**Product**
- A six-axis articulated robot arm, sold from a catalogue to small machine shops and technical colleges.
- They load machine tools with it, install it themselves and have no robot specialist.

**Performance**
- Payload: 5 kg at full speed; 7 kg at reduced speed. The load's centre is at the tool face.
- Reach: 909 mm from the base axis to the wrist centre.
- Speed: at least 180°/s on the three main axes and 400°/s on the three wrist axes.
- Travel: the base turns at least ±150°, and the wrist bends at least ±100°.
- Repeatability: ±0.05 mm.

**Size and surroundings**
- At most 55 kg, so that two people can lift it.
- The base, with its connector, fits 300 x 250 mm.
- IP65, against coolant and washing down.

**Safety and upkeep**
- It holds its pose when power fails.
- A full-speed runaway with 5 kg into the end of a main axis may spoil cheap parts, but no main structure.
- It remembers its joint positions for two years without power.
- A shop can find every axis's zero again without measuring equipment.

**Must fit**
- Tool: ISO 9409-1-31.5-4-M5.
- Stand: four M10 bolts on a 180 mm square.
- Our cabinet: six 200 V servo drives with 24 V brake outputs. Its one cable ends in a size 16B plug with 72 contacts and earth.
- Services near the tool: six inputs, four outputs and two 4 mm air lines.

**Making**
- 400 a year.
- Build cost below $9,000 without the cabinet.
- We are a machine shop. Tooling may cost $80,000 in all, and our fitters have hand tools and a bench press.

---

## What full stretch asks

The shoulder joint, J2, sets the scale. With the arm level, the tool face lies 966 mm from it. A 5 kg load asks 49 N x 0.966 m = 47 N m, and the arm itself adds an estimated 100 N m. That makes about 148 N m, or 167 with 7 kg.

Repeatability decides the gearing. A planetary gearhead with 3 arcminutes of play would let the tool move 0.84 mm at that distance. All six axes therefore use strain wave reducers.

## Where the motors go

A motor on J2's own axis is the simplest drive. The reducer already ends 100 mm off the centre plane, though, and the 600 W motor is 154 mm long, so the arm's side would stand 254 mm out. I lay the J2 and J3 motors crosswise in a box between the two joints and drive by belt. The cover on that side ends at 121 mm.

The base has a like problem: a motor under J1 would block the way for the cables. It stands upright, 56 mm beside the axis.

J5 and J6 could have a motor in the wrist. A 96 mm motor on the tool axis would put the load about 182 mm from J5, where 7 kg asks 12.6 N m of a 10 N m reducer. Both motors stay in the forearm. Belts run down its cheeks, and a pair of mitre gears turns the J6 drive toward the tool. The tool face is then 86.5 mm from J5, and 7 kg asks 6 N m. The price is that bending the wrist also turns J6's input, which the controller must take out.

## Torque, axis by axis

| Axis | Motor | Ratio | Rated / peak, N m | Speed |
|---|---|---|---|---|
| J1 | 400 W | 133 | 110 / 304 | 250°/s |
| J2 | 600 W | 160 | 178 / 353 | 200°/s |
| J3 | 400 W | 107 | 82 / 137 | 300°/s |
| J4 | 150 W | 79 | 16 / 34 | 444°/s |
| J5 | 100 W | 70 | 10 / 30 | 450°/s |
| J6 | 100 W | 44 | 5.4 / 18 | 720°/s |

- **J1** carries no weight in torque. At an estimated 12 kg m², 304 N m gives 25 rad/s², so full speed takes 0.17 s. Its bearing is rated for 580 N m of tilt, above J2's whole peak.
- **J2** needs the 600 W motor: 1.91 x 160 x 0.7 = 214 N m, so the reducer's 178 is the limit. A 400 W motor would give 142, less than the load.
- **J3** holds an estimated 62 N m with 7 kg.
- **J4**'s sealed unit drags 0.27 N m at its input. A 100 W motor would leave about 8 N m, against 6.6 to roll a bent wrist with 7 kg. The 150 W motor has the same 40 mm frame.
- **J6** can turn 5 kg held 110 mm off its axis (5.4 / 49).

J2's twelve output screws, M6 at about 15 kN each, hold 12 x 15,000 x 0.15 x 0.030 = 810 N m by friction.

## An upper arm in two halves

J1 and J4 take stock hollow units. The stock size 32 unit has a 147 mm flange, but the arm's foot is only 140 mm across. J2 and J3 therefore use stock gear sets in special housings, with flanges of 112 and 100 mm.

These two reducers have no bore for cables. The arm is a fork: the drive half holds reducers and belts, and the support half has a 60 x 78 mm ball bearing at each joint. Each bearing runs on a steel journal with a 50 mm bore, which is the harness's way through. Six M6 join the halves at the box.

## Castings within the tooling limit

The ten hollow shapes are sand castings in A356: base, shoulder, both arm halves, elbow, forearm and the covers. Ten pressure dies at an assumed $30,000 each would cost $300,000 against a limit of $80,000, and sand cores also form the closed rooms. The foundry needs draft, and machined faces carry 2 mm of stock.

- Neck, wrist body and J6 housing are 6061, turned or milled, since they are mostly fits.
- Journals, turntable, J4 flange and J5 carrier, on which seals run, are C45 with hardened, ground lands. Nickel protects them where they reach into the joints' gaps.
- The J1 and J4 motor plates are 6061 and lead heat into the castings. The other plates are laser-cut steel.

To save cost, J2 and J3 share journals, bearings, pulleys and motor plates, and J5 and J6 share motor, belt and plate.

## A wrist without play

Two ball bearings carry the wrist in the forearm's fork. A shim 0.15 mm thicker than its measured room springs the cheeks apart and loads both bearings with an estimated 300 N. Wrist and 7 kg weigh 86 N, so the load does not reverse when J4 rolls over. J6 runs on a crossed roller bearing. The tool flange's hub is ground to that bearing's inner ring, so the two must stay a pair.

## Stops that give way

J1, J2 and J3 have end stops with parts of soft 1050 aluminium. At J2 a stalled drive and the loaded arm press (353 + 148) / 0.0625 = 8.0 kN on 94 mm², or 85 MPa. The buffer yields at 105 MPa, so it survives a stall. A full-speed overrun crushes it, and it is renewed. J1's block is its own buffer, and its screw bends as well.

## Cables and sealing

The plug's 72 contacts are just enough: 36 for motors and brakes, 24 for encoders and 12 for the tool. The harness crosses J1 to J4 on or near their axes, so it mainly twists. Acetal tubes and bushes keep it off turning parts, and two plugs in the upper arm let the outer harness be changed. No lead enters the wrist; the tool socket and air outlets are on top of the forearm.

Every joint has lip seals. Covers close on 1 mm nitrile gaskets squeezed to 0.8 mm. A port in the column allows a leak test.

## Assembly and service

1. Build the J1 reducer, turntable and shoulder on the bench, lower them into the base and screw them from below.
2. Screw the drive half with its reducers to shoulder and elbow, then add journals, support half and motors.
3. Add J4, neck and forearm. A straight driver reaches the forearm's screws through four holes in the fork's root, which are then plugged.
4. Build the wrist in the fork. A three-pin anvil backs the J5 bearing while its carrier is pressed in.
5. Draw in the harness and close the covers.

Motors slide on slots, so belts are changed without opening a reducer. Plain gauge pins find the zeros of J1 to J5, and a two-pin gauge finds that of J6.

## Check against the brief

The model does not yet have the changes called for below: it still has the short J2 and J3 buffers, and lacks the gauge pins, J6's gauge and the hand-screwed clamp for the J5 carrier and bearings.

- **Payload:** holding 5 kg is met by calculation; moving it at full speed is to be tested, as below. J2 holds 148 of 178 N m with 5 kg, and 167 with 7 kg. That last margin is thin, hence the reduced speed, and rests on the arm's estimated 100 N m. Holding 7 kg is not shown until that figure is worked out from the parts' weights.
- **Reach:** met, 909.8 mm.
- **Speed:** met without load. The slowest main axis makes 200°/s and the slowest wrist axis 444°/s, with the motors at 5,814 rpm or less of 6,000. With load it is to be tested: raising 5 kg at full stretch at 200°/s takes 148 x 3.49 / 0.7 = 740 W from J2's 600 W motor, which it can give only briefly; its heating over a loading cycle must be worked out before release.
- **Travel:** met, ±155° and ±115°.
- **Repeatability:** to be tested.
- **Mass:** met by estimate, 45 kg; the first arm will be weighed.
- **Base:** met, 253 x 210 mm over the connector.
- **IP65:** to be tested.
- **Pose without power:** every motor has a brake; holding is to be tested.
- **Runaway:** missed by calculation at J2 and J3, whose buffers must change before release; these and J1's stop are to be tested. J2's buffer may pass about 22 kN, beyond its support bearing's 11.4 kN rating, and up to 22,000 x 0.0625 = 1,375 N m of tilt to J1's bearing, which is rated for 580, so bearings and reducers are checked afterwards. A reducer is no cheap part, so J2's buffer must be longer and crush at a lower force, though still above a stall's 8.0 kN; this costs some travel. Even its yield makes 105 x 94 x 0.0625 = 617 N m, so before release J1's reducer maker must say what tilt the bearing stands in one blow. The length of J2's buffer has to be worked out with the drive's push. J3's buffer needs the same sum, as its drive adds up to 137 N m to the blow. Its 35 J, taken in 4.3 mm, make 35 / 0.0043 x 0.061 = 497 N m, and roughly half of that or more tilts J4's bearing, rated for 124. This buffer too must be longer and softer, and J4's reducer maker must say what its bearing stands, also in the blows at J1 and J2. J1's stop is 50 mm long. At 22 mm it would take an estimated 120 J, and 5 kg at full stretch and full speed bring 0.5 x 12 x 4.36² = 114 J; the drive's 304 N m would use up the last 6 J within 1.2° of crushing. The shoulder's lug crushes the block at 105 MPa on about 95 mm², or 10.0 kN, so the 14 mm more at each end, crushed by half, take another 70 J: an estimated 190 J in all. At 98 mm from the axis 10.0 kN makes 980 N m, which is 676 more than the drive's push and stops the 114 J within 0.169 rad. On that way the drive adds 304 x 0.169 = 51 J, so the blow comes to 165 J. With 7 kg the stop suffices only up to an estimated 245°/s. Its length leaves J1 5° of spare travel.
- **Position memory:** 7.8 Ah / 0.3 mA = 26,000 h, about three years; to be tested.
- **Zeros:** met only once the gauges are supplied. All six axes have gauge holes or grooves; the pins and J6's gauge are not in the model yet and must come with the arm.
- **Tool, stand, cabinet and services:** met. Four M5 on 31.5 mm; four 11 mm holes on a 180 mm square; a 16B connector with 72 contacts and earth for six 200 V motors with 24 V brakes; six inputs, four outputs and two 4 mm air lines on the forearm.
- **Installation by the shop:** four bolts, one plug and two air tubes; to be tried with a shop that has no robot specialist.
- **Volume and fitters' tools:** 400 a year suits sand casting and general machining. The limit on fitters' tools is missed at one joint: besides hand tools and the bench press, the J5 carrier needs a C-frame press with the three-pin anvil, and the bearing in the other cheek needs that press too. A hand-screwed clamp must replace it at both cheeks; whether it gives the force for these fits has to be tried before release.
- **Build cost and tooling:** not costed; quotes for parts and patterns must still be held against both limits. Sand castings, shared parts and stock gear sets serve them.

The base's deck and the elbow's journal ring are thick places fed through thinner ones. The foundry must plan feeders or chills there before the patterns are made. The first castings of both go to X-ray.

design.py (build123d, millimetres) builds the pieces and their assembly, and ends with product, the parts list, where each made piece names the folder of its shop programs. Its other words: bodies: what moves as one, the first standing still; joins: how the copies of a body hold; joints: a tree, each at 0 in the pose drawn; flexible: thin and springy; couples: gears, screws, belts and cables; cables: drawn only; order: each copy with the way it comes from, and how far; show: about six seconds of the product at work; stands: false if it is held, hung or bolted down; mounted: what a wall, door or bench holds; carries: the load of its use; yearly: how many are made in a year; spec: the ratings, loads, sizes and flows of such a product; drives: what moves each axis; tools: tool points with their payload; unit: two parts of one bought reducer or screw. Part 1 of 5:

FILE: design.py
"""Six-axis jointed arm: 5 kg payload, 909 mm reach, sealed build.

Each link has its own frame: x forward, y across, z up, with the upper arm upright and the forearm level.
Base and shoulder share the floor's frame; the upper arm starts on J2, the elbow on J3, the wrist on J5,
and the forearm on the J4 line above J3. Turned and flat pieces are built along their own z.
"""

import math
from collections import defaultdict
from functools import cache
from typing import NamedTuple

from build123d import *


X, Y, Z = Vector(1, 0, 0), Vector(0, 1, 0), Vector(0, 0, 1)
UP = (Align.CENTER, Align.CENTER, Align.MIN)

# ---------------------------------------------------------------- axes
J2_X, J2_Z, ARM_LENGTH, J4_RISE, J5_X, TOOL_X = 30, 375, 440, 40, 438, 86.5
J2_POSE, J3_POSE, J5_POSE = -35, 35, 55  # positive bows forward and down
J1_TRAVEL, J2_TRAVEL, J3_TRAVEL = (-155, 155), (-85, 125), (-185, 55)
J4_TRAVEL, J5_TRAVEL, J6_TRAVEL = (-190, 190), (-115, 115), (-360, 360)
OVERRUN = 1  # degrees from the limits of J2 and J3 to their stops; twice that to J3's lug, which stays as cast
# Each of these stops has a buffer of soft aluminium, which yields at 105 MPa. It bears the drive's peak torque and the loaded arm unharmed, takes an
# overrun at full speed (69 J at J2, 35 J at J3, without the drive's push) by crushing about 4.3 mm, and is then renewed; the castings are to stay whole.
# Both buffers have still to be worked out with that push, and J2's must be longer and crush at a lower force

# ---------------------------------------------------------------- shop sizes
DRAFT, POCKET_DRAFT, STOCK = 1.1, 2, 2  # castings: degrees outside, degrees in pockets, stock on machined faces
LEAD_IN, FINE_PLAY, PILOT_PLAY, WIDE_PLAY, PILOT_DEPTH = 0.5, 0.01, 0.03, 0.12, 2
# Each ball bearing has clearance C3 and one pressed ring; its other ring slides. The two that carry the wrist have both rings pressed, and are preloaded
SHAFT_GRIP, HOUSING_GRIP = {4: 0.006, 6: 0.008, 8: 0.008, 25: 0.012, 40: 0.008, 50: 0.012}, {52: 0.024, 65: 0.024, 78: 0.024}  # by diameter: k5 and m5, N7
RING_PLAY, RING_FLOAT = 0.02, 1  # of a sliding inner ring: g6, and its room along the journal
CORE_R = 4  # inside corners of cored rooms
GASKET, GASKET_GAP = 1, 0.8  # nitrile, 40 Shore A: as cut, and as squeezed by 1 N m on M4 and 0.6 N m on M3
GASKET_BAND, GASKET_EYE = 4, 2.25  # under flat plates: its width, and the rubber round each screw
PITCH = {2.5: 0.45, 3: 0.5, 4: 0.7, 5: 0.8, 6: 1, 8: 1.25, 10: 1.5, 12: 1.75}
CLEARANCE = {2.5: 2.9, 3: 3.4, 4: 4.5, 5: 5.5, 6: 6.6, 10: 11}
SLOT_WIDTH = {**CLEARANCE, 3: 3.6}
CAP_HEAD = {3: (5.5, 2.5), 4: (7, 3), 5: (8.5, 4), 6: (10, 5), 10: (16, 8)}  # ISO 4762: across, key
BUTTON_HEAD = {2.5: (4.7, 1.4, 1.5), 3: (5.7, 1.65, 2), 4: (7.6, 2.2, 2.5)}  # ISO 7380: across, high, key
SUNK_HEAD = 2.24  # ISO 10642: across, in diameters
DOWEL_D, DOWEL_LENGTH = 5, 12
PIN_D, PIN_DEPTH, PIN_PLUG = 3, 5, 4  # at an axis's zero (J5: 90 degrees up) a gauge pin enters reamed holes in both its links


# ---------------------------------------------------------------- bought drive parts
class Reducer(NamedTuple):
    """A closed strain wave unit. z = 0 is the flange's front face; the output looks along +z."""

    body: float
    front: float  # to the output face
    flange: float
    flange_t: float
    pcd: float
    count: int
    screw: int
    rear_d: float
    rear: float
    out_d: float
    out_pcd: float
    out_count: int
    out_screw: int
    out_depth: float
    bore: float
    shaft: float
    in_d: float
    in_pcd: float
    in_screw: int
    in_depth: float
    in_proud: float

    @property
    def back(self):
        return self.flange_t + self.rear


class Cup(NamedTuple):
    """An open strain wave component set of size 14."""

    length: float  # from the circular spline's outer face to the flexspline's boss
    screws: int  # in the circular spline
    hub: float  # of the wave generator


class Motor(NamedTuple):
    """An AC servo motor. z = 0 is the flange; the shaft looks along +z, the sockets along +x."""

    watts: int
    frame: float
    flange_t: float
    pilot: float
    pcd: float
    screw: int
    shaft: float
    shaft_length: float
    stator: float
    brake: float
    encoder: float


class Tooth(NamedTuple):
    """A round-tooth belt and its pulleys."""

    pitch: float
    width: float
    back: float
    land: float
    outline: tuple  # half a belt tooth: along the belt, depth
    groove: tuple  # mouth, depth
    face: float
    flange_t: float
    flange_rise: float
    hub_d: float
    hub: float
    set_screw: int

    @property
    def wide(self):
        return self.face + 2 * self.flange_t


class Drive(NamedTuple):
    """A belt stage. One of its pulleys has an open side, so that the belt slides on once the motor is pushed in."""

    tooth: Tooth
    first: int  # teeth on the motor's pulley
    second: int
    belt: int
    flanges: tuple  # of each pulley
    hub_gap: float  # from the motor's flange to its pulley
    sunk: float = 0  # a reducer's input enters the second pulley so far
    web: float = 0  # under that pulley's screws
    hub_out: bool = False  # the first pulley's hub looks away from the motor

    @property
    def plane(self):
        return self.hub_gap + self.tooth.hub * (not self.hub_out) + self.tooth.wide / 2

    @property
    def hub_middle(self):
        return self.hub_gap + self.tooth.wide * self.hub_out + self.tooth.hub / 2

    @property
    def radii(self):
        return [n * self.tooth.pitch / math.tau for n in (self.first, self.second)]

    @property
    def centres(self):
        (r1, r2), c = self.radii, 100
        for _ in range(20):
            a = math.asin((r1 - r2) / c)
            c = (self.belt * self.tooth.pitch - r1 * (math.pi + 2 * a) - r2 * (math.pi - 2 * a)) / (2 * math.cos(a))
        return c


OUTPUT_PROUD, INPUT_SUNK, INPUT_SCREWS = 3, 3, 6
J1_GEAR = Reducer(115, 14, 147, 11, 132, 12, 5, 115, 32.5, 97, 72, 12, 5, 7.5, 36, 44, 54, 45, 4, 4.5, 7)  # stock hollow unit, size 32
J2_GEAR = Reducer(90, 40, 112, 17, 100, 12, 5, 88, 4, 76, 60, 12, 6, 13.5, 0, 20, 36, 26, 4, 6.5, 5)  # the flange is a size 32 circular spline
J3_GEAR = Reducer(80, 30, 100, 17, 92, 12, 4, 82, 4, 66, 52, 8, 5, 11.5, 0, 20, 36, 26, 4, 6.5, 5)  # round a size 25 set
J4_GEAR = Reducer(64, 13, 84, 7, 74, 12, 3, 64, 28.5, 54, 40, 12, 3, 4.5, 19, 24, 32, 25.5, 3, 4.5, 8)  # stock hollow unit, size 17
J5_CUP, J6_CUP = Cup(24.5, 8, 7), Cup(21, 6, 6)
MOTOR_400 = Motor(400, 60, 6, 50, 70, 5, 14, 30, 74, 32, 20)
MOTOR_600 = MOTOR_400._replace(watts=600, stator=102)
MOTOR_100 = Motor(100, 40, 5, 30, 46, 4, 8, 21, 54, 26, 16)
MOTOR_150 = MOTOR_100._replace(watts=150, shaft_length=25, stator=66)
SOCKET, SOCKET_Y = 10, 6  # the motors' keyed sockets
KEY, KEY_PROUD, FLAT = 5, 2, 0.5  # DIN 6885 key on 14 mm shafts; flat on 8 and 6 mm shafts
HTD5 = Tooth(5, 15, 1.168, 0.572, ((0.58, 1.942), (1.069, 1.608), (1.436, 0.969), (1.8, 0)), (3.25, 2.16), 16.5, 1.25, 2, 28, 7, 4)
HTD3 = Tooth(3, 6, 0.799, 0.381, ((0.354, 1.148), (0.653, 0.944), (0.877, 0.553), (1.1, 0)), (2, 1.28), 7.5, 1, 1.6, 14, 6, 3)
J1_DRIVE, J2_DRIVE = Drive(HTD5, 24, 40, 55, (2, 0), 4, 5.5, 8), Drive(HTD5, 24, 32, 74, (2, 1), 7, 4, 10)
J3_DRIVE, J4_DRIVE, WRIST_DRIVE = J2_DRIVE._replace(belt=134), Drive(HTD3, 28, 44, 73, (2, 1), 7, 7, 2.5, True), Drive(HTD3, 32, 28, 102, (1, 2), 5.5)
SLACKEN, TIGHTEN = 3, 1  # each motor slides so far toward its reducer, and away from it
CLIP_STANDOFF, BOARD_STANDOFF = (3, 25, 5, 5.5), (3, 8, 3, 5.5)  # thread, length, stud, across flats
# seals and bearings: bore, outside, width
J1_SEAL, J2_SEAL, J3_SEAL, JOURNAL_SEAL = (150, 170, 10), (90, 110, 12), (80, 95, 7), (65, 75, 8)
J4_SEAL, J5_SEAL, CHEEK_SEAL, J6_SEAL = (70, 85, 6), (50, 58, 4), (55, 65, 5), (30, 37, 4)
CROSS_SEAL, J5_INPUT_SEAL = (10, 14, 3), (6, 10, 2)
CAP_RING, CAP_RING_ROOM = (42, 1.5), 1.15  # O-ring under the J6 cap, inside its screws: bore and cord; the height that it is squeezed to
LIP = 0.7  # where a seal's lip runs, in widths from its closed side
ARM_BEARING, CHEEK_BEARING, SHAFT_BEARING, J6_BEARING = (60, 78, 10), (50, 65, 7), (8, 16, 5), (25, 41, 8)
J5_BEARING, J5_INPUT_BEARING, J5_TIP_BEARING = (40, 52, 7), (6, 13, 5), (4, 9, 4)
ROLLER_PITCH, ROLLER_D = 32.7, 3  # the crossed rollers of J6
CAP_GAP = 0.2  # the J6 housing ends so far short of the split outer ring, so that the cap presses the narrowest one shut
HUB_SHORT = 0.02  # the tool flange's hub is ground so much shorter than its own inner ring, so that the clamp disc grips the ring
MITRE_MODULE, MITRE_TEETH, MITRE_FACE, MITRE_BACK, MITRE_HUB, MITRE_SCREW_Z = 1, 20, 4.3, 18, 16, 15
HUB_GRIP = 0.01  # the bores of mitre gears and wave generators are N7
SHIM_D = 10  # behind each mitre gear; chosen to give 0.05 to 0.1 of backlash
CUP_OD, CUP_WIDTH, CUP_PCD, CUP_TEETH_D = 50, 6, 44, 35.6  # component sets of J5 and J6
CUP_BOSS, CUP_BOSS_T, CUP_BORE, CUP_BOSS_PCD, CUP_BOSS_SCREW, CAM_BORE, CAM_HUB = 23, 2.5, 11, 17, 4, 6, 14
ELBOW_CLIP, FORE_CLIP, CLIP_T, CLIP_WIDE, CLIP_TAB = 14, 12, 1.5, 10, 5  # lined P-clips, 1 mm smaller than their bundles
EARTH_SCREW, EARTH_RING, EARTH_WASHER_T, LUG_T, LUG_BARREL = 4, (4.3, 8), 1.2, 0.8, (4, 8, 14)  # barrel: across, from, to

# ---------------------------------------------------------------- base
FOOT, FOOT_T, FOOT_R, FOOT_PITCH, FOOT_RECESS = 210, 18, 12, 180, (21, 3)  # the spot faces take ISO 7089 washers
FOOT_PIN_D, FOOT_PIN_Y, FOOT_PIN_DEPTH = 6, 66, 10  # two dowel holes put the robot back in its place
RELIEF_WIDTH, RELIEF_DEPTH = 92, 2
COLUMN_R, COLUMN_TOP_R, COLUMN_Z, BASE_TOP, DRUM_R = 103, 98, 213, 227, 90
REAR_X, REAR_HALF, REAR_TOP, REAR_EDGE = -114, 69, 204, 10
STOP_BOSS_HALF, ZERO_PAD_HALF, ZERO_Z, ZERO_TURN, BASE_PLUG_Z = 32, 14, 222, -20, 186
STOP_X, STOP_SIZE, STOP_R, STOP_SUNK = -102, (20, 50, 17), 3, 3  # each stop sits in a milled seat, whose walls take the blow
# The J1 stop is its own buffer of soft aluminium: an overrun crushes it and bends its screw (A2-70, at 15 N m), and both are then renewed
STOP_RELIEF = (16, 6)  # in its underside, so that it gives way before the shoulder's lug: across, deep
BASE_WALL, BASE_MOUTH_R, DECK_Z, DECK_T, DECK_FACED_R, REAR_WALL = 7, 92, 197, 13, 86, 10
DECK_VENT, NUT_RING_T, J1_PIN_X = (77, 92, 16), 6, 92.5  # vent: from x, to x, wide
SHELF_CORNER, SHELF_T, SHELF_FACED_R, SHELF_SCREW, J1_PLATE_T = 39, 12, 89, (52, 50), 8  # two shelves carry the J1 motor and take its heat
REAR_WINDOW = (26, 186, 104, 10)  # from z, to z, wide, corner
BOTTOM_D, BOTTOM_T, BOTTOM_RECESS, BOTTOM_PCD = 204, 3, 6.5, 195
PANEL_Z, PANEL_T, PANEL_SCREW_Y, PANEL_SCREW_Z = (3, 199), 4, 61, (14, 73, 133, 191)
PLUG_Z, PLUG_FLANGE, PLUG_BODY, PLUG_CUTOUT, PLUG_PITCH = 77, (113, 43, 4), (93, 43, 29), (86, 35), (103, 32)  # size 16B housing
LID_Z, LID_SIZE, LID_WINDOW, LID_PITCH = 148, (94, 76), (74, 56), (84, 66)
BATTERY, STRAP_PITCH, SADDLE_T, SADDLE_WIDE = (44, 50, 15), 61, 0.8, 12
BATTERY_GUARD = (76, 11.6, 93, 60)  # keeps fingers out while the lid is off: wide, high, screws, strip
BOARD_Z, BOARD_SIZE, BOARD_PITCH, BOARD_HOLE, BOARD_CORNER, BOARD_PLUGS = 42, (62, 26, 1.6), (54, 18), 3.2, 2, (26, -17)
AIR_IN, EARTH_AT, BASE_EARTH = (43, 40), (46, 111), (78, (165, 195))  # y, z; y, z; radius and angles
BRACKET, BRACKET_T, BRACKET_Z, BRACKET_SCREWS, BRACKET_SADDLE_X = (43, 62, 20), 3, 95, (40, 14), 36  # the harness's strain relief

# ---------------------------------------------------------------- shoulder
DRUM_Z, DRUM_TOP, DOME_R = 229, 278, 160
BARREL_R, BARREL_HALF, RING_R, NEAR_RING_R, RING_HALF, WAIST_DRAFT = 66, 58, 63, 55, 62, 1.5
WAIST_FRONT, WAIST_REAR, WAIST_THROAT, WAIST_Z, WAIST_EDGE, WAIST_BLEND = 67, -37, -33, 295, 3, 4
LUG_X, LUG_HALF, LUG_Z = 104, 8, (231, 240, 247)
PAD_Z, PAD_SIZE, PAD_PITCH, PAD_Y = 261, (35, 15, 3), 19, 87.5
J2_STOP, J2_STOP_REACH, J2_STOP_SCREW_Z, J2_STOP_PITCH = (32, 24), 55, 303, 12  # reach: from the axis to the block
J2_STOP_SUNK, J2_STOP_HEADS, J2_STOP_BOSS = 7, (10, 7.5), 17  # its seat; its counterbores; the metal under it
FLANK, FLANK_Z, FLANK_RING_R = 54, 299, 56  # behind the support arm the flank is milled, down to z and in to the ring
SHOULDER_WALL, DRUM_FLOOR, DRUM_MOUTH_R, J2_WEB, WEB_HOLE = 7, 255, 70, 10, 40
J2_WASHER_T, J3_WASHER_T, WASHER_BAND = 3, 2, 2  # steel rings under the output screws; band: in screw diameters
TABLE_Z, TABLE_T, TABLE_WEB, TABLE_RIM, TABLE_ROOM, TABLE_PCD, TABLE_SCREWS, TABLE_EARTH_X = 215, 24, 10, (171, 5), 140, 161, 12, -52  # turntable
J1_TUBE, J4_TUBE = (34, 29, 54, 44, 100), (18, 15, 33, 25.5, 84)  # outside, bore, flange, screw circle, length
TUBE_FLANGE_T = 3
JOURNAL_D, JOURNAL_T, JOURNAL_BORE, JOURNAL_PCD, JOURNAL_Y, JOURNAL_WALL, JOURNAL_MOUTH = 92, 6, 50, 83, -50, 10, 74
ARM_BUSH, BUSH_FLANGE_T, BUSH_FLARE, ARM_PIN_X = (48, 40, 92, 85, 38), 2, 3, -50.5  # as the tubes; it keeps the leads off the turning journal

# ---------------------------------------------------------------- upper arm
ARM_FOOT_R, ARM_HEAD_R, ARM_FRONT_R, ARM_BACK_R = 70, 60, 1100, 2600
ARM_GAP, DRIVE_RIM, DRIVE_OUT, SUPPORT_RIM, SUPPORT_OUT = 64, 105, 121, -84, -103
ARM_SCREW_IN, ARM_FRONT_SCREWS, ARM_BACK_SCREWS = 5.5, (23, 109, 205, 302, 406), (10, 113, 210, 324, 420)
ARM_COVER_EDGE, ARM_NOTCH, NOTCH_FLOOR = 11, 8, 7
BOX_X, BOX_Z, BOX_CHAMFER, BOX_RIDGE, BOX_END_X = (-66, 37), (72, 217), 17, (20, 42), 30
ARM_RECESS = (44, 74, 4)  # in both inner faces, it clears the drum at the front end of J2's travel: corner x, z, depth
HEAD_BAND = (57, 386, 4)  # on the support arm's inner face, under the J3 stop: from the radius, down to z, high
J3_STOP_TURN, J3_STOP_NOSE, J3_STOP_PROUD = 76, (18, 57, 65), 10  # turn: forward from the arm's line; nose: wide, from, to
J3_STOP_FOOT, J3_STOP_SUNK, J3_STOP_ROOT_R = (30, 43, 58), 10, 5  # it lies in a milled seat: wide, from, to
J3_STOP_SCREW_R, J3_STOP_PITCH, J3_STOP_HEADS = 50, 14, (11, 6.5)
J2_TRACK, J2_TRACK_GAP = (53, 86, 5.5), 1.5  # milled where the J2 stop runs: from, to, corners; gap over the stop
J2_BUFFER, J2_BUFFER_CORNER, J2_BUFFER_R, J2_BUFFER_SCREW = (16, 13, 10), 0.5, 62.5, 3  # one at each end of the track; its screw lies so far behind its middle
J2_LUGS, J2_LUG_SPAN, J2_LUG_HIGH = (48, 26), (53, 70, 60), 7  # back the buffers and run into the cross box: long, rear and front; from, to, and to at the box
J3_LUG, J3_LUG_HIGH = (22, 57, 76), 10  # meets the J3 buffer at the upper end of its travel: long, from, to
ARM_WEB, ARM_WALL, ARM_SEAT, MOTOR_SEAT, COVER_WALL, ARM_BOSS_R, BEARING_SUNK = 7, 5.5, 74, 82, 3.5, 5.5, 0.5
ARM_MOTOR_X, MOTOR_WINDOW, BOX_FLANGE = -18, (-50, 14, 80, 209), 18
BOX_SCREW_X, BOX_SCREW_Z = (-56, 20), (88, 144.5, 201)
ARM_PLATE_T, ARM_PLATE_PITCH = 6, (74, 16)
SADDLES, SADDLE_ROOM, SADDLE_PITCH, SADDLE_FOOT = ((-8, 62), (-12, 320)), (36, 12.5), 53, 4.5
SADDLE_PAD = (34, 14, 3)  # foam on both sides of the leads, which stand 7.3 to 8.3 high in the 6.5 that it leaves
COUPLERS = {"Harness": (-39, (34, 18, 13)), "Power": (12, (28, 18, 15))}  # part the harness, signals apart from motors: x; each half: wide, long, high
COUPLER_Z, COUPLER_SEAT, COUPLER_EAR, COUPLER_EAR_T = 245, -80, 8, 2

# ---------------------------------------------------------------- elbow and neck
ELBOW_HALF, ELBOW_FRONT, ELBOW_BACK_R, ELBOW_BELLY_R, ELBOW_CHIN = 51, 94, 90, 62, -10
ELBOW_SEAM, ELBOW_FLOOR, ELBOW_BOSS_R, ELBOW_EDGE, BELLY_EDGE, BELLY_PLUG_TURN = -50, -49, 54.5, 3, 10, -60
J3_BUFFER, J3_BUFFER_Z, J3_BUFFER_SCREW_Z, ELBOW_PLUGS = (28, 22, 12), 63, 60, ((35, 11), (65, 0))
J3_BUFFER_SUNK, J3_BUFFER_PITCH, J3_BUFFER_BOSS = 4, 11, 14  # its seat; its screws; the metal under it
J4_MARK = (4, 6, 50.5)  # grooves in elbow and neck take one gauge pin at zero: wide, long, from the axis
ELBOW_SCREW_Y, ELBOW_SCREW_Z, ELBOW_COVER_EDGE = 44.5, (-39, 62), 5
ELBOW_WALL, ELBOW_WINDOW, J3_WEB, J4_SEAT, J4_WALL = 6.5, (-42, 67, 76, 8), 8, 77, 8
ELBOW_TIE_Z = -28  # below it the J3 bosses run into the belly's wall, so that the core has no thin fin
J4_PLATE, J4_PLATE_SCREW, J4_RIB = (20.5, 33, 57, 6), (-9.5, 23.75), (19, 33, -15, 10)  # behind, ahead, wide, thick; rib: from y, to y, top, thick
ELBOW_CLIP_POST, ELBOW_CLIP_WAY = (27, 7), (0.8, 0.6)  # on the J4 motor plate
NECK_D, NECK_X, NECK_END, NECK_SLOT, NECK_SLOT_X, NECK_PCD = 100, 95, 195, 14, 138, 84
J4_FLANGE_D, J4_FLANGE_T, J4_HUB = 95, 10, 7
NECK_ROOM, NECK_WALL, NECK_BORE, NECK_SPIGOT, FORE_PCD = 62, 20, 36, (44, 3), 58

# ---------------------------------------------------------------- forearm
FORE_OUT, FORE_RIM, FORE_HIGH, FORE_REAR_HIGH, FORE_KINKS, NOSE_R = 64.5, 48.5, 52, 49, (250, 385), 43
FORK_HALF, FORK_X, FORE_COVER_EDGE = 33.5, 365, 9
FORE_SCREW_IN, FORE_REAR_SCREW, FORE_SCREW_X, NOSE_SCREWS, FORE_NOTCH = 4.5, 31.5, (276, 382), (-60, 0, 60), 6
AIR_PLATE_X, AIR_PLATE, AIR_PLATE_PITCH, AIR_WINDOW, AIR_OUT_PITCH = 278, (42, 42, 3), (34, 34), (16, 30), 15
TOOL_SOCKET_AT, TOOL_SOCKET_M, TOOL_SOCKET_ROOM, FITTINGS_SUNK = (246, 32), 16, 26, 5
FORE_PAD_X, FORE_PAD, CHEEK_PLUG = 311, (18, 60, 1.5), (422, 42)  # the plugs stand on the far cheek, above and below: x, y
FORE_MARKS_X, FORE_MARK_PITCH, FORE_MARK = 201, 6, (2.5, 4)  # three holes under the rear wall: across, deep
FORE_SPOTS_X, FORE_SPOTS_Y, FORE_SPOT = (306, 376), 41, (2.5, 2.5)  # two small holes in the top: across, deep
FORE_WALL, FORE_REAR_WALL, ROOT_WALL, CHEEK_SEAT, FORE_BOSS_R = 5, 12, 8, 38.5, 4.5
FORE_POST_X, FORE_POST_Y = 228, (4.5, 12.5)  # carries the harness's clip
WRIST_MOTOR_Z, WRIST_PLATE, WRIST_PLATE_PITCH, ACCESS_M = 22, (72, 42, 5), (56, 24), 12
RETAINER, RETAINER_T, RETAINER_SCREW, RETAINER_SCREWS = (68, 60, 5.2), 1.5, 2.5, (70.6, 6, 30)  # outside, bore, eyes; circle, count, first
RETAINER_PLAY = 0.4  # round it, in its seat
PRELOAD_SHIM = (60, 64.8, 1)  # chosen 0.15 thicker than its measured room: the fork's cheeks spring apart and load both wrist bearings with about 300 N
J5_PIN_R, J5_PIN_TURN, J5_GAUGED = 38.5, 30, 90  # in the wrist; it meets the cheek's hole, inside the gasket, when bent up so far

# ---------------------------------------------------------------- wrist
WRIST_R, WRIST_HALF, WRIST_HIGH, WRIST_FACE, WRIST_CORNER, WRIST_PLUG_X = 36, 32, 33, 45, 4, (0, 39)
J6_PLATE_T, J6_BODY, J6_SCREW_PITCH, J6_CAP_END, TOOL_RIM_X = 8, 60, 52, 70.5, 71
TOOL_D, TOOL_BOSS, TOOL_RECESS, TOOL_PCD = 66, (40, 6), (20, 4), 31.5  # ISO 9409-1-31.5-4-M5
WRIST_ROOM, J5_WEB, WRIST_JOURNAL_PCD, WRIST_JOURNAL_END, GREASE_WAY = 34, 8, 42, -45.2, (4, 29)  # way: across, circle
CARRIER_FLANGE, CARRIER_PILOT, CARRIER_PCD, CARRIER_SCREWS, CARRIER_BORE = 68, 55, 61.5, 8, 37  # holds the J5 spline and bearing
ANVIL_WAY = (5, 42, (-67.5, 67.5, 180))  # for the pins that back the J5 bearing's inner ring under the press: across, circle, angles
J5_COVER_T, J5_COVER_BOSS, J5_RELIEF, END_PLAY = 3, 17, 0.7, 0.2
J6_SPIGOT, J6_SPIGOT_X, CUP_X, J6_ROOM, J6_NOSE, J6_CAP_PCD = 54, 33, 35, 38, 56, 50
INPUT_NOSE, INPUT_FLANGE_T, COLLAR_D, CLAMP_T = 24, 4, 10, 2
SHAFT_START, INNER_BEARING, CROSS_BEARING, INPUT_BEARING = 8, 18.5, 38, 28  # from the wrist centre

# ---------------------------------------------------------------- worked out
J2_OUTPUT_Y, J3_OUTPUT_Y = ARM_SEAT - J2_GEAR.front, ARM_SEAT - J3_GEAR.front
J5_SPLINE_Y = CHEEK_SEAT + CUP_WIDTH
J5_OUTPUT_Y, J5_BEARING_Y = J5_SPLINE_Y - J5_CUP.length, WRIST_HALF - J5_SEAL[2] - BEARING_SUNK - J5_BEARING[2]
DECK_UNDER, STOP_Z = DECK_Z - DECK_T, BASE_TOP - STOP_SUNK
J1_MOTOR_Z = DECK_Z - J1_GEAR.rear - J1_GEAR.in_proud + J1_DRIVE.sunk - HTD5.wide / 2 - J1_DRIVE.plane
J4_MOTOR_X = J4_SEAT - J4_GEAR.rear - J4_GEAR.in_proud + J4_DRIVE.sunk - HTD3.wide / 2 - J4_DRIVE.plane
SHELF_Z, J4_RIB_X = J1_MOTOR_Z + J1_PLATE_T, J4_MOTOR_X + J4_PLATE[3]
J1_OUTPUT_Z, J4_OUTPUT_X = DECK_Z + J1_GEAR.flange_t + J1_GEAR.front, J4_SEAT + J4_GEAR.flange_t + J4_GEAR.front
J2_MOTOR_Z = math.sqrt(J2_DRIVE.centres**2 - ARM_MOTOR_X**2)
J3_MOTOR_Z = ARM_LENGTH - math.sqrt(J3_DRIVE.centres**2 - ARM_MOTOR_X**2)
WRIST_MOTOR_X = J5_X - math.sqrt(WRIST_DRIVE.centres**2 - WRIST_MOTOR_Z**2)
J6_BEARING_X = CUP_X + J6_CUP.length + CLAMP_T
JOURNAL_LENGTH = JOURNAL_Y - SUPPORT_RIM - BEARING_SUNK
ROOT_X = FORK_X - ROOT_WALL
FORE_TOP = FORE_HIGH - FITTINGS_SUNK  # seats of the air plate and the tool socket
J2_TRACK_Y, J2_STOP_Y, J2_STOP_Z = -ARM_GAP - STOCK, J2_STOP_SUNK - FLANK, J2_Z - J2_STOP_REACH - J2_STOP[1] / 2
J2_STOP_HIGH, J3_STOP_Y, J3_BUFFER_Y = J2_STOP_Y - J2_TRACK_Y - J2_TRACK_GAP, -ARM_GAP - J3_STOP_SUNK, J3_BUFFER_SUNK - ELBOW_HALF


# ================================================================ features
def facing(point, out):
    """The plane through a point that looks along out."""
    return Plane(point, x_dir=Y if abs(Vector(out).X) > 0.99 else X if abs(Vector(out).X) < 0.01 else Z, z_dir=out)


def polar(r, degrees):
    return r * math.cos(math.radians(degrees)), r * math.sin(math.radians(degrees))


def circle_of(point, out, pcd, count, start=0):
    """Points on a bolt circle; count may be a list of angles."""
    angles = [start + 360 * k / count for k in range(count)] if isinstance(count, int) else count
    return [facing(point, out).from_local_coords(polar(pcd / 2, a)) for a in angles]


def corners(point, out, pitch):
    return [facing(point, out).from_local_coords((i * pitch[0] / 2, j * pitch[1] / 2)) for i, j in ((1, 1), (-1, 1), (-1, -1), (1, -1))]


def lean(length, degrees=DRAFT):
    return length * math.tan(math.radians(degrees))


class Holes(NamedTuple):
    """Like holes that start at points of a face, which looks along out.

    kind: drill, sunk (with a countersink), spot (faced), tap, ream, bore (milled) or seat (a fit with a lead-in)."""

    name: str
    kind: str
    at: list
    out: Vector
    d: float
    depth: float
    blind: bool = False
    above: float = 0  # the cut starts so far above the points
    fine: float = 0  # pitch, if not coarse
    point: float = 140  # the drill's angle

    @property
    def pitch(self):
        return self.fine or PITCH[self.d]

    @property
    def screw(self):
        """The screw that passes a clearance hole."""
        return next(size for size, d in CLEARANCE.items() if d == self.d)

    @property
    def drill(self):
        return self.d - self.pitch if self.kind == "tap" else self.d - 0.2 if self.kind == "ream" else self.d

    @property
    def drilled(self):
        """Depth of the drill's full diameter."""
        return self.depth + (0 if not self.blind else 2 * self.pitch if self.kind == "tap" else 1 if self.kind == "ream" else 0)


def clear(name, at, out, screw, depth):
    return Holes(name, "drill", at, out, CLEARANCE[screw], depth)


def tapped(name, at, out, screw, depth, blind=True, **more):
    return Holes(name, "tap", at, out, screw, depth, blind, **more)


def bore(name, at, out, d, depth, kind="bore", **more):
    return Holes(name, kind, [Vector(at)], out, d, depth, **more)


def pin_hole(name, at, out, through=0):
    return Holes(name, "ream", at, out, PIN_D, through or PIN_DEPTH, not through)


def journal_d(bearing):
    return bearing[0] + SHAFT_GRIP[bearing[0]]


def housing_d(bearing):
    return bearing[1] - HOUSING_GRIP[bearing[1]]


def sunk_d(hole):
    return SUNK_HEAD * hole.screw + 0.1


def revolved(points):
    """The solid that an outline of (radius, z) sweeps about z."""
    return Solid.revolve(Face(Wire.make_polygon([(r, 0, z) for r, z in points])), 360, Axis.Z)


def cut_holes(*tables):
    for h in tables:
        r, outline = h.d / 2, [(0, h.above)]
        mouth = LEAD_IN if h.kind == "seat" else (sunk_d(h) - h.d) / 2 if h.kind == "sunk" else 0
        outline += [(r + mouth, h.above)] * bool(h.above) + ([(r + mouth, 0), (r, -mouth)] if mouth else [(r, 0)] * (not h.above)) + [(r, -h.depth)]
        if h.drilled > h.depth:
            outline += [(h.drill / 2, -h.depth), (h.drill / 2, -h.drilled)]
        outline += [(0, -h.drilled - h.blind * lean(h.drill / 2, 90 - h.point / 2))]
        with Locations(*[facing(p, h.out) for p in h.at]):
            add(revolved(outline), mode=Mode.SUBTRACT)


def turned(outside, inside=()):
    """The half section of a turned piece from steps of (diameter, from z, to z). Outer corners get a lead-in."""
    points = [(d / 2, z) for d, *ends in outside for z in ends]
    points += [(d / 2, z) for d, *ends in inside[::-1] for z in ends[::-1]] or [(0, outside[-1][2]), (0, outside[0][1])]
    points, section = [Vector(p) for p in points], []
    for a, b, c in zip(points[-1:] + points, points, points[1:] + points[:1]):
        size = min(LEAD_IN, 0.3 * (a - b).length, 0.3 * (c - b).length)
        broken = b.X > 0 and (b - a).cross(c - b).Z > 0
        section += [b + (a - b).normalized() * size, b + (c - b).normalized() * size] if broken else [b]
    return [(round(p.X, 3), round(p.Y, 3)) for p in section]


def rod(point, way, d, length, draft=0, mode=Mode.ADD):
    """A round boss or pocket from a point; with draft it narrows on its way."""
    add(facing(point, way) * revolved([(0, 0), (d / 2, 0), (d / 2 - lean(length, draft), length), (0, length)]), mode=mode)


def prism(sketch, y0, y1, draft=0):
    """A side view (x, z) drawn across from y0 to y1; with draft it narrows toward y1."""
    face = sketch.face()
    face = face if face.normal_at().Z > 0 else -face
    solid = Plane.XZ * (Solid.extrude_taper(face, Z * abs(y1 - y0), draft) if draft else Solid.extrude(face, Z * abs(y1 - y0)))
    return Pos(0, y0, 0) * (solid.mirror(Plane.XZ) if y1 > y0 else solid)


def slab(sketch, y0, y1, draft=0, mode=Mode.ADD):
    add(prism(sketch, y0, y1, draft), mode=mode)


def block(xs, ys, zs, mode=Mode.ADD):
    low = [min(v) for v in (xs, ys, zs)]
    add(Solid.make_box(*[max(v) - min(v) for v in (xs, ys, zs)], Plane(low)), mode=mode)


def window(u0, u1, v0, v1, r):
    with BuildSketch() as sketch:
        with Locations(((u0 + u1) / 2, (v0 + v1) / 2)):
            RectangleRounded(u1 - u0, v1 - v0, r)
    return sketch.sketch


def centred(size, r):
    return window(-size[0] / 2, size[0] / 2, -size[1] / 2, size[1] / 2, r)


def shape_of(points, r=0):
    with BuildSketch() as sketch:
        area = sum(a[0] * b[1] - a[1] * b[0] for a, b in zip(points, points[1:] + points[:1]))
        Polygon(*(points if area > 0 else points[::-1]), align=None)
        if r:
            fillet(sketch.vertices(), r)
    return sketch.sketch


def inset(sketch, by):
    with BuildSketch() as smaller:
        add(Face(sketch.face().outer_wire().offset_2d(-by, kind=Kind.INTERSECTION)))
    return smaller.sketch


def with_bosses(sketch, screws, r):
    """A pocket's outline, less a boss round each screw that is tied to the wall behind it."""
    with BuildSketch() as pocket:
        add(sketch)
        for x, z, angle in screws:
            with Locations(Location((x, z), angle) * Pos(r, 0)):
                SlotCenterToCenter(2 * r, 2 * r, mode=Mode.SUBTRACT)
    return pocket.sketch


def notches(plane, screws, wide, deep):
    """Open seats for the heads of a cover's screws; angle looks outward."""
    with BuildSketch(plane) as seats:
        for u, v, angle in screws:
            with Locations(Location((u, v), angle) * Pos(wide / 2, 0)):
                SlotCenterToCenter(wide, wide)
    extrude(seats.sketch, deep, mode=Mode.SUBTRACT)


def plate(sketch, thickness, *holes):
    with BuildPart() as flat:
        extrude(sketch, thickness, dir=Z)
        cut_holes(*holes)
    return flat.part


def lathe_piece(section, *holes):
    with BuildPart() as piece:
        with BuildSketch(Plane.XZ):
            Polygon(*section, align=None)
        revolve(axis=Axis.Z)
        cut_holes(*holes)
    return piece.part


def flat_points(points):
    return [(p.X, p.Y) for p in points]


O = Vector(0, 0, 0)


# ================================================================ base
def column_r(z):
    return COLUMN_R + (COLUMN_TOP_R - COLUMN_R) * (z - FOOT_T) / (COLUMN_Z - FOOT_T)


@cache
def base_outside():
    top, rear = BASE_TOP + STOCK, REAR_X - STOCK
    spread = lean(REAR_TOP + STOCK)
    with BuildPart() as box:
        with BuildSketch(Plane.XY.offset(-STOCK)):
            with Locations((rear - spread, 0)):
                Rectangle(80, 2 * (REAR_HALF + spread), align=(Align.MIN, Align.CENTER))
        extrude(amount=REAR_TOP + STOCK, taper=DRAFT)
        fillet(box.faces().sort_by(Axis.Z)[-1].edges().filter_by(Axis.X), REAR_EDGE)
    with BuildPart() as bevel:  # the column's top is bevelled, except at the zeroing pad
        add(revolved([(COLUMN_TOP_R, COLUMN_Z), (COLUMN_R, COLUMN_Z), (COLUMN_R, top), (DRUM_R - 1, top)]))
        with BuildSketch(Plane.XY.offset(COLUMN_Z)):
            Rectangle(2 * COLUMN_R, 2 * ZERO_PAD_HALF, align=(Align.MIN, Align.CENTER))
        extrude(amount=top - COLUMN_Z, taper=POCKET_DRAFT, mode=Mode.SUBTRACT)
    with BuildPart() as base:
        add(revolved([(0, 0), (column_r(0), 0), (column_r(top), top), (0, top)]))
        add(bevel.part, mode=Mode.SUBTRACT)
        with BuildSketch(Plane.XY.offset(-STOCK)):
            RectangleRounded(FOOT, FOOT, FOOT_R)
        extrude(amount=FOOT_T + STOCK, taper=DRAFT)
        add(box.part)
        with BuildSketch(Plane.XY.offset(REAR_TOP)):  # boss of the J1 stop
            with Locations((rear, 0)):
                Rectangle(36, 2 * STOP_BOSS_HALF, align=(Align.MIN, Align.CENTER))
        extrude(amount=top - REAR_TOP, taper=DRAFT)
    return base.part


@cache
def base_room():
    """Motor room, rear box and the well above the deck."""
    under, well_r, land_r = DECK_UNDER - STOCK, J1_SEAL[1] / 2 + 3, J1_SEAL[1] / 2 - 4
    hole_r, pad_r = J1_GEAR.rear_d / 2 - STOCK, J1_GEAR.flange / 2 + 1
    with BuildPart() as box:
        block((REAR_X + REAR_WALL, -50), (BASE_WALL - REAR_HALF, REAR_HALF - BASE_WALL), (FOOT_T, REAR_TOP - BASE_WALL))
        fillet(box.edges(), 5)
        rod(Z * under, Z, 2 * (well_r + BASE_WALL), 40, mode=Mode.SUBTRACT)
        rod((REAR_X, 0, PANEL_SCREW_Z[-1] + 2), X, 12, REAR_WALL + 3, mode=Mode.SUBTRACT)
    with BuildPart() as room:
        with BuildSketch(Plane.XZ) as half:
            Polygon((0, -STOCK), (BASE_MOUTH_R, -STOCK), (BASE_MOUTH_R, FOOT_T), (column_r(FOOT_T + 8) - BASE_WALL, FOOT_T + 8),
                    (column_r(under) - BASE_WALL, under - 5), (column_r(under) - BASE_WALL - 5, under), (hole_r, under), (hole_r, DECK_Z + STOCK),
                    (pad_r, DECK_Z + STOCK), (pad_r, DECK_Z - 2), (well_r - 4, DECK_Z - 2), (well_r, DECK_Z + 2), (well_r, COLUMN_Z - 7),
                    (land_r, COLUMN_Z), (land_r, BASE_TOP + STOCK), (0, BASE_TOP + STOCK), align=None)
            fillet([v for v in half.vertices() if v.X > hole_r + 1 and 0 < v.Y < COLUMN_Z and v.Y != DECK_Z + STOCK], CORE_R / 2)
        revolve(axis=Axis.Z)
        for side in (1, -1):
            block((SHELF_CORNER, COLUMN_R), (side * SHELF_CORNER, side * COLUMN_R), (SHELF_Z - STOCK, SHELF_Z + SHELF_T), Mode.SUBTRACT)
        extrude(Pos(0, 0, under - 8) * window(*DECK_VENT[:2], -DECK_VENT[2] / 2, DECK_VENT[2] / 2, CORE_R), DECK_Z - under + 8)
        add(box.part)
        extrude(Pos(X * (REAR_WALL + 1)) * rear_window(STOCK), 3 - REAR_WALL, dir=X)
    return room.part


def panel_screws(x):
    return [Vector(x, side * PANEL_SCREW_Y, z) for side in (1, -1) for z in PANEL_SCREW_Z] + [Vector(x, 0, PANEL_SCREW_Z[end]) for end in (0, -1)]


ZERO_WAY = Vector(*polar(1, ZERO_TURN))
BASE_UNDER = [
    bore("recess of the bottom plate", O, -Z, BOTTOM_D + 1, BOTTOM_RECESS),
    tapped("bottom plate screws", circle_of(Z * BOTTOM_RECESS, -Z, BOTTOM_PCD, 8, 22.5), -Z, 4, 7.5),
    Holes("floor dowels", "ream", [Vector(i * FOOT_PITCH / 2, i * FOOT_PIN_Y, 0) for i in (1, -1)], -Z, FOOT_PIN_D, FOOT_PIN_DEPTH, True),
]
FLOOR_BOLTS = clear("floor bolts", corners(O, -Z, (FOOT_PITCH, FOOT_PITCH)), -Z, 10, FOOT_T)
FLOOR_SEATS = Holes("seats of the floor bolts", "spot", corners(Z * FOOT_T, Z, (FOOT_PITCH, FOOT_PITCH)), Z, *FOOT_RECESS, True, point=180)
J1_FLANGE_HOLES = clear("J1 reducer screws", circle_of(Z * DECK_Z, Z, J1_GEAR.pcd, J1_GEAR.count), Z, J1_GEAR.screw, DECK_T)
BASE_EARTH_HOLES = tapped("earth screws", circle_of(Z * (DECK_Z - 2), Z, 2 * BASE_EARTH[0], BASE_EARTH[1]), Z, EARTH_SCREW, DECK_T - 2, False, above=1)
BASE_ABOVE = [
    bore("J1 seal seat", Z * BASE_TOP, Z, J1_SEAL[1], J1_SEAL[2], "seat"),
    bore("J1 reducer face", Z * (DECK_Z + STOCK), Z, J1_GEAR.flange + 3, STOCK),
    bore("J1 reducer pilot", Z * DECK_Z, Z, J1_GEAR.rear_d, DECK_T + STOCK, "seat"),
    J1_FLANGE_HOLES, BASE_EARTH_HOLES,
    tapped("J1 stop screw", [Vector(STOP_X, 0, STOP_Z)], Z, 10, 20.5),
    pin_hole("J1 gauge pin", [Vector(J1_PIN_X, 0, BASE_TOP)], Z),
]
BACK_FACES = [("underside of the deck", DECK_UNDER, DECK_FACED_R), ("underside of the shelves", SHELF_Z, SHELF_FACED_R)]
SHELF_HOLES = tapped("motor plate screws", [Vector(SHELF_SCREW[0], i * SHELF_SCREW[1], SHELF_Z) for i in (1, -1)], -Z, 6, SHELF_T, False)
BASE_REAR = [tapped("connector plate screws", panel_screws(REAR_X), -X, 4, 6.5)]
BASE_FRONT = [
    tapped("leak test port", [Vector(column_r(BASE_PLUG_Z), 0, BASE_PLUG_Z + 1)], X, 8, 12, False),
    Holes("hole in the zeroing pad", "drill", [Vector(column_r(ZERO_Z), 0, ZERO_Z)], X, 4, 7, True),
]
BASE_SLANT = [Holes("zeroing socket", "drill", [ZERO_WAY * COLUMN_TOP_R + Z * (ZERO_Z - 2)], ZERO_WAY, 8, 7, True, point=118)]


def rear_window(by=0):
    low, high, wide, r = REAR_WINDOW
    return Plane.YZ.offset(REAR_X) * window(by - wide / 2, wide / 2 - by, low + by, high - by, r)


def j1_stop_seat():
    """Open to the rear."""
    return Pos(STOP_X - STOP_SIZE[0] / 2, 0, STOP_Z) * centred((2 * STOP_SIZE[0] + WIDE_PLAY, STOP_SIZE[1] + WIDE_PLAY), STOP_R)


@cache
def make_base():
    with BuildPart() as base:
        add(base_outside())
        add(base_room(), mode=Mode.SUBTRACT)
        block((REAR_X, FOOT), (-FOOT, FOOT), (0, BASE_TOP), Mode.INTERSECT)
        for turn in (0, 90):
            with Locations(Rot(0, 0, turn)):
                Box(2 * FOOT, RELIEF_WIDTH, RELIEF_DEPTH, align=UP, mode=Mode.SUBTRACT)
        extrude(rear_window(), REAR_WALL + 2, dir=X, mode=Mode.SUBTRACT)
        extrude(j1_stop_seat(), STOP_SUNK, mode=Mode.SUBTRACT)
        for _, z, r in BACK_FACES:
            rod(Z * z, -Z, 2 * r, 2 * STOCK, mode=Mode.SUBTRACT)
        cut_holes(FLOOR_BOLTS, FLOOR_SEATS, SHELF_HOLES, *BASE_UNDER, *BASE_ABOVE, *BASE_REAR, *BASE_FRONT, *BASE_SLANT)
    return base.part

# ================================================================ shoulder
J2_AT = Vector(J2_X, 0, J2_Z)


def dome(r, edge, low, corners_rounded=1):
    """A drum from low to edge, with a domed top."""
    centre = edge - math.sqrt(DOME_R**2 - r**2)
    with BuildPart() as drum:
        with BuildSketch(Plane.XZ) as half:
            with BuildLine():
                Polyline((0, centre + DOME_R), (0, low), (r, low), (r, edge))
                RadiusArc((r, edge), (0, centre + DOME_R), -DOME_R)
            make_face()
            fillet(half.vertices().group_by(Axis.X)[-1].sort_by(Axis.Y)[-corners_rounded:], 3)
        revolve(axis=Axis.Z)
    return drum.part


@cache
def waist_outline():
    """The barrel round J2 and the waist under it, which flares into the barrel."""
    flare = ((WAIST_FRONT - J2_X) ** 2 + (J2_Z - WAIST_Z) ** 2 - BARREL_R**2) / (2 * (BARREL_R - WAIST_FRONT + J2_X))
    centre, barrel = Vector(WAIST_FRONT + flare, WAIST_Z), Vector(J2_X, J2_Z)
    touch, back = barrel + (centre - barrel).normalized() * BARREL_R, barrel + Vector(*polar(BARREL_R, 188))
    with BuildSketch() as outline:
        with BuildLine():
            RadiusArc((WAIST_FRONT, WAIST_Z), touch, flare)
            round_top = ThreePointArc(touch, (J2_X, J2_Z + BARREL_R), back)
            rear = TangentArc(back, (WAIST_REAR, DRUM_TOP), tangent=round_top % 1)
            Polyline(rear @ 1, (WAIST_FRONT, DRUM_TOP), (WAIST_FRONT, WAIST_Z))
        make_face()
    return outline.sketch


def waist_blend():
    """The fillet between waist and dome, on a body that lies just inside both."""
    skin, crease, centre = 0.2, lean(BARREL_HALF, WAIST_DRAFT), DRUM_TOP - math.sqrt(DOME_R**2 - DRUM_R**2)
    front, rear, half, top = WAIST_FRONT - skin, WAIST_THROAT + skin, BARREL_HALF - skin, centre + DOME_R + WAIST_BLEND
    plan = shape_of([(front, 0), (front - crease, half), (rear + crease, half), (rear, 0), (rear + crease, -half), (front - crease, -half)], WAIST_EDGE + 2 * skin)
    with BuildPart() as blend:
        extrude(Pos(0, 0, top) * plan, top - DRUM_FLOOR, dir=-Z)
        with Locations(Z * centre):
            Sphere(DOME_R - skin, rotation=(0, 90, 0))
        fillet([e for e in blend.faces().sort_by(SortBy.AREA)[-1].edges() if e.center().Z > DRUM_TOP], WAIST_BLEND)
        rod(Z * DRUM_TOP, Z, 2 * (DRUM_R - WAIST_EDGE), DRUM_R, mode=Mode.INTERSECT)
    return blend.part


@cache
def shoulder_outside():
    (low, tip, high), keel = LUG_Z, DRUM_Z - STOCK - lean(DRUM_R)
    lug = shape_of([(DRUM_R - 5, low), (LUG_X, low), (LUG_X, tip), (DRUM_R, high), (DRUM_R - 5, high)], 2)
    with BuildPart() as shoulder:
        for side in (1, -1):
            slab(waist_outline(), 0, side * BARREL_HALF, WAIST_DRAFT)
        fillet([e for side in (0, -1) for e in shoulder.faces().sort_by(Axis.Y)[side].edges() if e.center().Z > DRUM_TOP + 1], WAIST_EDGE)
        add(dome(DRUM_R, DRUM_TOP, keel - 1))
        add(waist_blend())
        for side, ring_r in ((1, RING_R), (-1, NEAR_RING_R)):
            split(bisect_by=Plane(Z * keel, z_dir=(0, -side * lean(1), 1)))
            slab(lug, 0, side * LUG_HALF, 3)
            rod(J2_AT + Y * side * (BARREL_HALF - WAIST_EDGE), Y * side, 2 * ring_r, RING_HALF + STOCK - BARREL_HALF + WAIST_EDGE, POCKET_DRAFT)
    return shoulder.part


def joint_room(centre, gear, seal, output_y):
    """What the core leaves of a main joint's bores: the journal's side, the web's hole and the reducer's side."""
    outer = RING_HALF + STOCK
    steps = [(JOURNAL_D - 2 * STOCK, -outer, JOURNAL_Y - STOCK), (JOURNAL_MOUTH, JOURNAL_Y - STOCK, 0), (WEB_HOLE - 2 * STOCK, 0, output_y + PILOT_DEPTH + STOCK),
             (gear.body, output_y + PILOT_DEPTH + STOCK, RING_HALF - seal[2] + STOCK), (seal[1] - 2 * STOCK, RING_HALF - seal[2] + STOCK, outer)]
    return facing(centre, Y) * revolved([(0, -outer), *[(d / 2, y) for d, *ends in steps for y in ends], (0, outer)])


@cache
def shoulder_room():
    half, web, wall = BARREL_HALF - SHOULDER_WALL, J2_OUTPUT_Y - J2_WEB - STOCK, JOURNAL_Y + JOURNAL_WALL
    with BuildPart() as room:
        slab(inset(waist_outline(), SHOULDER_WALL + 0.5), SHOULDER_WALL - FLANK, half)
        extrude(room.faces().sort_by(Axis.Z)[0], 16)
        fillet([e for side in (0, -1) for e in room.faces().sort_by(Axis.Y)[side].edges() if e.center().Z > DRUM_TOP - 5], CORE_R)
        rod(J2_AT + Y * web, Y, 2 * RING_R, 40, mode=Mode.SUBTRACT)
        rod(J2_AT + Y * wall, -Y, 2 * RING_R, 40, mode=Mode.SUBTRACT)
        add(dome(DRUM_R - SHOULDER_WALL - 1, DRUM_TOP - 4, DRUM_FLOOR, 2))
        rod(Z * DRUM_FLOOR, -Z, 2 * DRUM_MOUTH_R, DRUM_FLOOR - DRUM_Z + 11)
        for side in (1, -1):  # bosses keep the outside screws' holes blind
            block((-PAD_PITCH / 2 - 5, PAD_PITCH / 2 + 5), (side * (PAD_Y - 11), side * DRUM_R), (DRUM_FLOOR, PAD_Z + 5), Mode.SUBTRACT)
        block((J2_X - J2_STOP[0] / 2 - 6, J2_X + J2_STOP[0] / 2 + 6), (-BARREL_HALF, J2_STOP_Y + J2_STOP_BOSS), (J2_STOP_Z - J2_STOP[1] / 2 - 3, J2_Z - RING_R + 5), Mode.SUBTRACT)
        add(joint_room(J2_AT, J2_GEAR, J2_SEAL, J2_OUTPUT_Y))
    return room.part


def washer_size(gear):
    """Outside and bore of the ring under a reducer's output screws."""
    return [gear.out_pcd + side * WASHER_BAND * gear.out_screw for side in (1, -1)]


def reducer_side(name, centre, gear, seal, output_y, web):
    """The datum bore is cut with the output pilot, and the journal's pilot is centred on it."""
    face = RING_HALF - seal[2]
    return [
        bore(f"{name} seal seat", centre + Y * RING_HALF, Y, seal[1], seal[2], "seat"),
        bore(f"room for the {name} reducer", centre + Y * face, Y, gear.body + 4, face - output_y - PILOT_DEPTH),
        bore(f"{name} output pilot", centre + Y * (output_y + PILOT_DEPTH), Y, gear.out_d, PILOT_DEPTH, "seat"),
        bore(f"{name} datum bore", centre + Y * output_y, Y, WEB_HOLE, web + STOCK, "seat"),
        clear(f"{name} output screws", circle_of(centre + Y * output_y, Y, gear.out_pcd, gear.out_count), Y, gear.out_screw, web + STOCK + 1),
    ]


def journal_side(name, centre, gear, heads_y):
    return [
        bore(f"{name} journal pilot", centre - Y * RING_HALF, -Y, JOURNAL_D, RING_HALF + JOURNAL_Y, "seat"),
        bore(f"face under the {name} output screws", centre + Y * (heads_y - STOCK), -Y, washer_size(gear)[0] + 1, STOCK),
        tapped(f"{name} journal screws", circle_of(centre + Y * JOURNAL_Y, -Y, JOURNAL_PCD, 6, 30), -Y, 5, JOURNAL_WALL, False),
        pin_hole(f"{name} gauge pin", [centre + Vector(ARM_PIN_X, -RING_HALF, 0)], -Y),
    ]


def pad_screws(side):
    return tapped("drum pad screws", [Vector(i * PAD_PITCH / 2, side * PAD_Y, PAD_Z) for i in (1, -1)], Y * side, 4, 6.5)


def pad_seat(side):
    with BuildSketch(facing((0, side * PAD_Y, PAD_Z), Y * side)) as seat:
        SlotOverall(PAD_SIZE[0] + 1, PAD_SIZE[1] + 1)
    return seat.sketch


def j2_stop_seat():
    return facing((J2_X, J2_STOP_Y, J2_STOP_Z), -Y) * centred([v + WIDE_PLAY for v in J2_STOP], STOP_R + WIDE_PLAY / 2)


def milled_flank():
    with BuildSketch() as flank:
        with Locations((J2_X, FLANK_Z)):
            Rectangle(FOOT, FOOT, align=(Align.CENTER, Align.MIN))
        with Locations((J2_X, J2_Z)):
            Circle(FLANK_RING_R, mode=Mode.SUBTRACT)
    return flank.sketch


TABLE_TOP = TABLE_Z + TABLE_T
SHOULDER_UNDER = [
    bore("turntable pilot", Z * DRUM_Z, -Z, TABLE_RIM[0], TABLE_TOP - DRUM_Z, "seat"),
    tapped("turntable screws", circle_of(Z * TABLE_TOP, -Z, TABLE_PCD, TABLE_SCREWS, 15), -Z, 5, 12.5),
    Holes("turntable dowel", "ream", circle_of(Z * TABLE_TOP, -Z, TABLE_PCD, 1), -Z, DOWEL_D, 8, True),
    pin_hole("J1 gauge pin", [Vector(J1_PIN_X, 0, LUG_Z[0])], -Z, LUG_Z[2] - LUG_Z[0]),
]
SHOULDER_FAR = reducer_side("J2", J2_AT, J2_GEAR, J2_SEAL, J2_OUTPUT_Y, J2_WEB)
SHOULDER_NEAR = journal_side("J2", J2_AT, J2_GEAR, J2_OUTPUT_Y - J2_WEB)
J2_STOP_SCREWS = tapped("J2 stop screws", [Vector(J2_X + i * J2_STOP_PITCH / 2, J2_STOP_Y, J2_STOP_SCREW_Z) for i in (1, -1)], -Y, 5, 11.5)


@cache
def make_shoulder():
    with BuildPart() as shoulder:
        add(shoulder_outside())
        add(shoulder_room(), mode=Mode.SUBTRACT)
        block((-FOOT, FOOT), (-FOOT, FOOT), (0, DRUM_Z), Mode.SUBTRACT)
        for side in (1, -1):
            rod(J2_AT + Y * side * RING_HALF, Y * side, 2 * BARREL_R, 5, mode=Mode.SUBTRACT)
            extrude(pad_seat(side), 5, dir=Y * side, mode=Mode.SUBTRACT)
        slab(milled_flank(), -FLANK, -RING_HALF - STOCK, mode=Mode.SUBTRACT)
        extrude(j2_stop_seat(), J2_STOP_HIGH, dir=-Y, mode=Mode.SUBTRACT)
        cut_holes(*SHOULDER_UNDER, *SHOULDER_FAR, *SHOULDER_NEAR, J2_STOP_SCREWS, pad_screws(1), pad_screws(-1))
    return shoulder.part


# ================================================================ upper arm
def arc_centre(from_j2, from_j3):
    z = (from_j2**2 - from_j3**2 + ARM_LENGTH**2) / (2 * ARM_LENGTH)
    return Vector(math.sqrt(from_j2**2 - z**2), z)


ARM_FRONT_CENTRE = arc_centre(ARM_FRONT_R + ARM_FOOT_R, ARM_FRONT_R + ARM_HEAD_R)
ARM_BACK_CENTRE = arc_centre(ARM_BACK_R - ARM_FOOT_R, ARM_BACK_R - ARM_HEAD_R)
J3_AT = Z * ARM_LENGTH


@cache
def arm_outline(by=0):
    """The upper arm from the side, drawn in by so much: a hollow front edge and a full back edge between round ends."""
    ends = [(O, ARM_FOOT_R - by), (Vector(0, ARM_LENGTH), ARM_HEAD_R - by)]
    front = [c + (ARM_FRONT_CENTRE - c).normalized() * r for c, r in ends]
    back = [c - (ARM_BACK_CENTRE - c).normalized() * r for c, r in ends]
    with BuildSketch() as outline:
        with BuildLine():
            ThreePointArc(back[0], (0, by - ARM_FOOT_R), front[0])
            ThreePointArc(front[0], ARM_FRONT_CENTRE - X * (ARM_FRONT_R + by), front[1])
            ThreePointArc(front[1], (0, ARM_LENGTH + ARM_HEAD_R - by), back[1])
            ThreePointArc(back[1], ARM_BACK_CENTRE - X * (ARM_BACK_R - by), back[0])
        make_face()
    return outline.sketch


def edge_screw(centre, r, z, outward):
    angle = math.degrees(math.asin((z - centre.Y) / r))
    return centre.X - polar(r, angle)[0], z, outward - angle


ARM_SCREWS = [  # x, z, the way out
    (0, ARM_SCREW_IN - ARM_FOOT_R, -90), *[edge_screw(ARM_FRONT_CENTRE, ARM_FRONT_R + ARM_SCREW_IN, z, 0) for z in ARM_FRONT_SCREWS],
    (0, ARM_LENGTH + ARM_HEAD_R - ARM_SCREW_IN, 90), *[edge_screw(ARM_BACK_CENTRE, ARM_BACK_R - ARM_SCREW_IN, z, 180) for z in ARM_BACK_SCREWS[::-1]],
]


def at_y(points, y):
    return [Vector(p[0], y, p[1]) for p in points]


def tray_pocket(outline, screws, boss_r, rim, floor):
    """The room in a link's open side, with a boss under each cover screw."""
    way = Y if rim > floor else -Y
    with BuildPart() as pocket:
        slab(outline, rim, floor, POCKET_DRAFT)
        fillet(pocket.faces().sort_by(Axis(O, way))[0].edges(), 3)
        for point in at_y(screws, floor):
            rod(point, way, 2 * (boss_r + lean(abs(rim - floor), POCKET_DRAFT)), abs(rim - floor), POCKET_DRAFT, Mode.SUBTRACT)
    return pocket.part


def motor_window(by=0):
    x0, x1, z0, z1 = MOTOR_WINDOW
    return window(x0 + by, x1 - by, z0 + by, z1 - by, 6.5)


def motor_pad(by=0, behind=13):
    x0, x1, z0, z1 = MOTOR_WINDOW
    return window(x0 - behind - by, x1 + 13 + by, z0 - 3 - by, z1 + 3 + by, 4 + by)
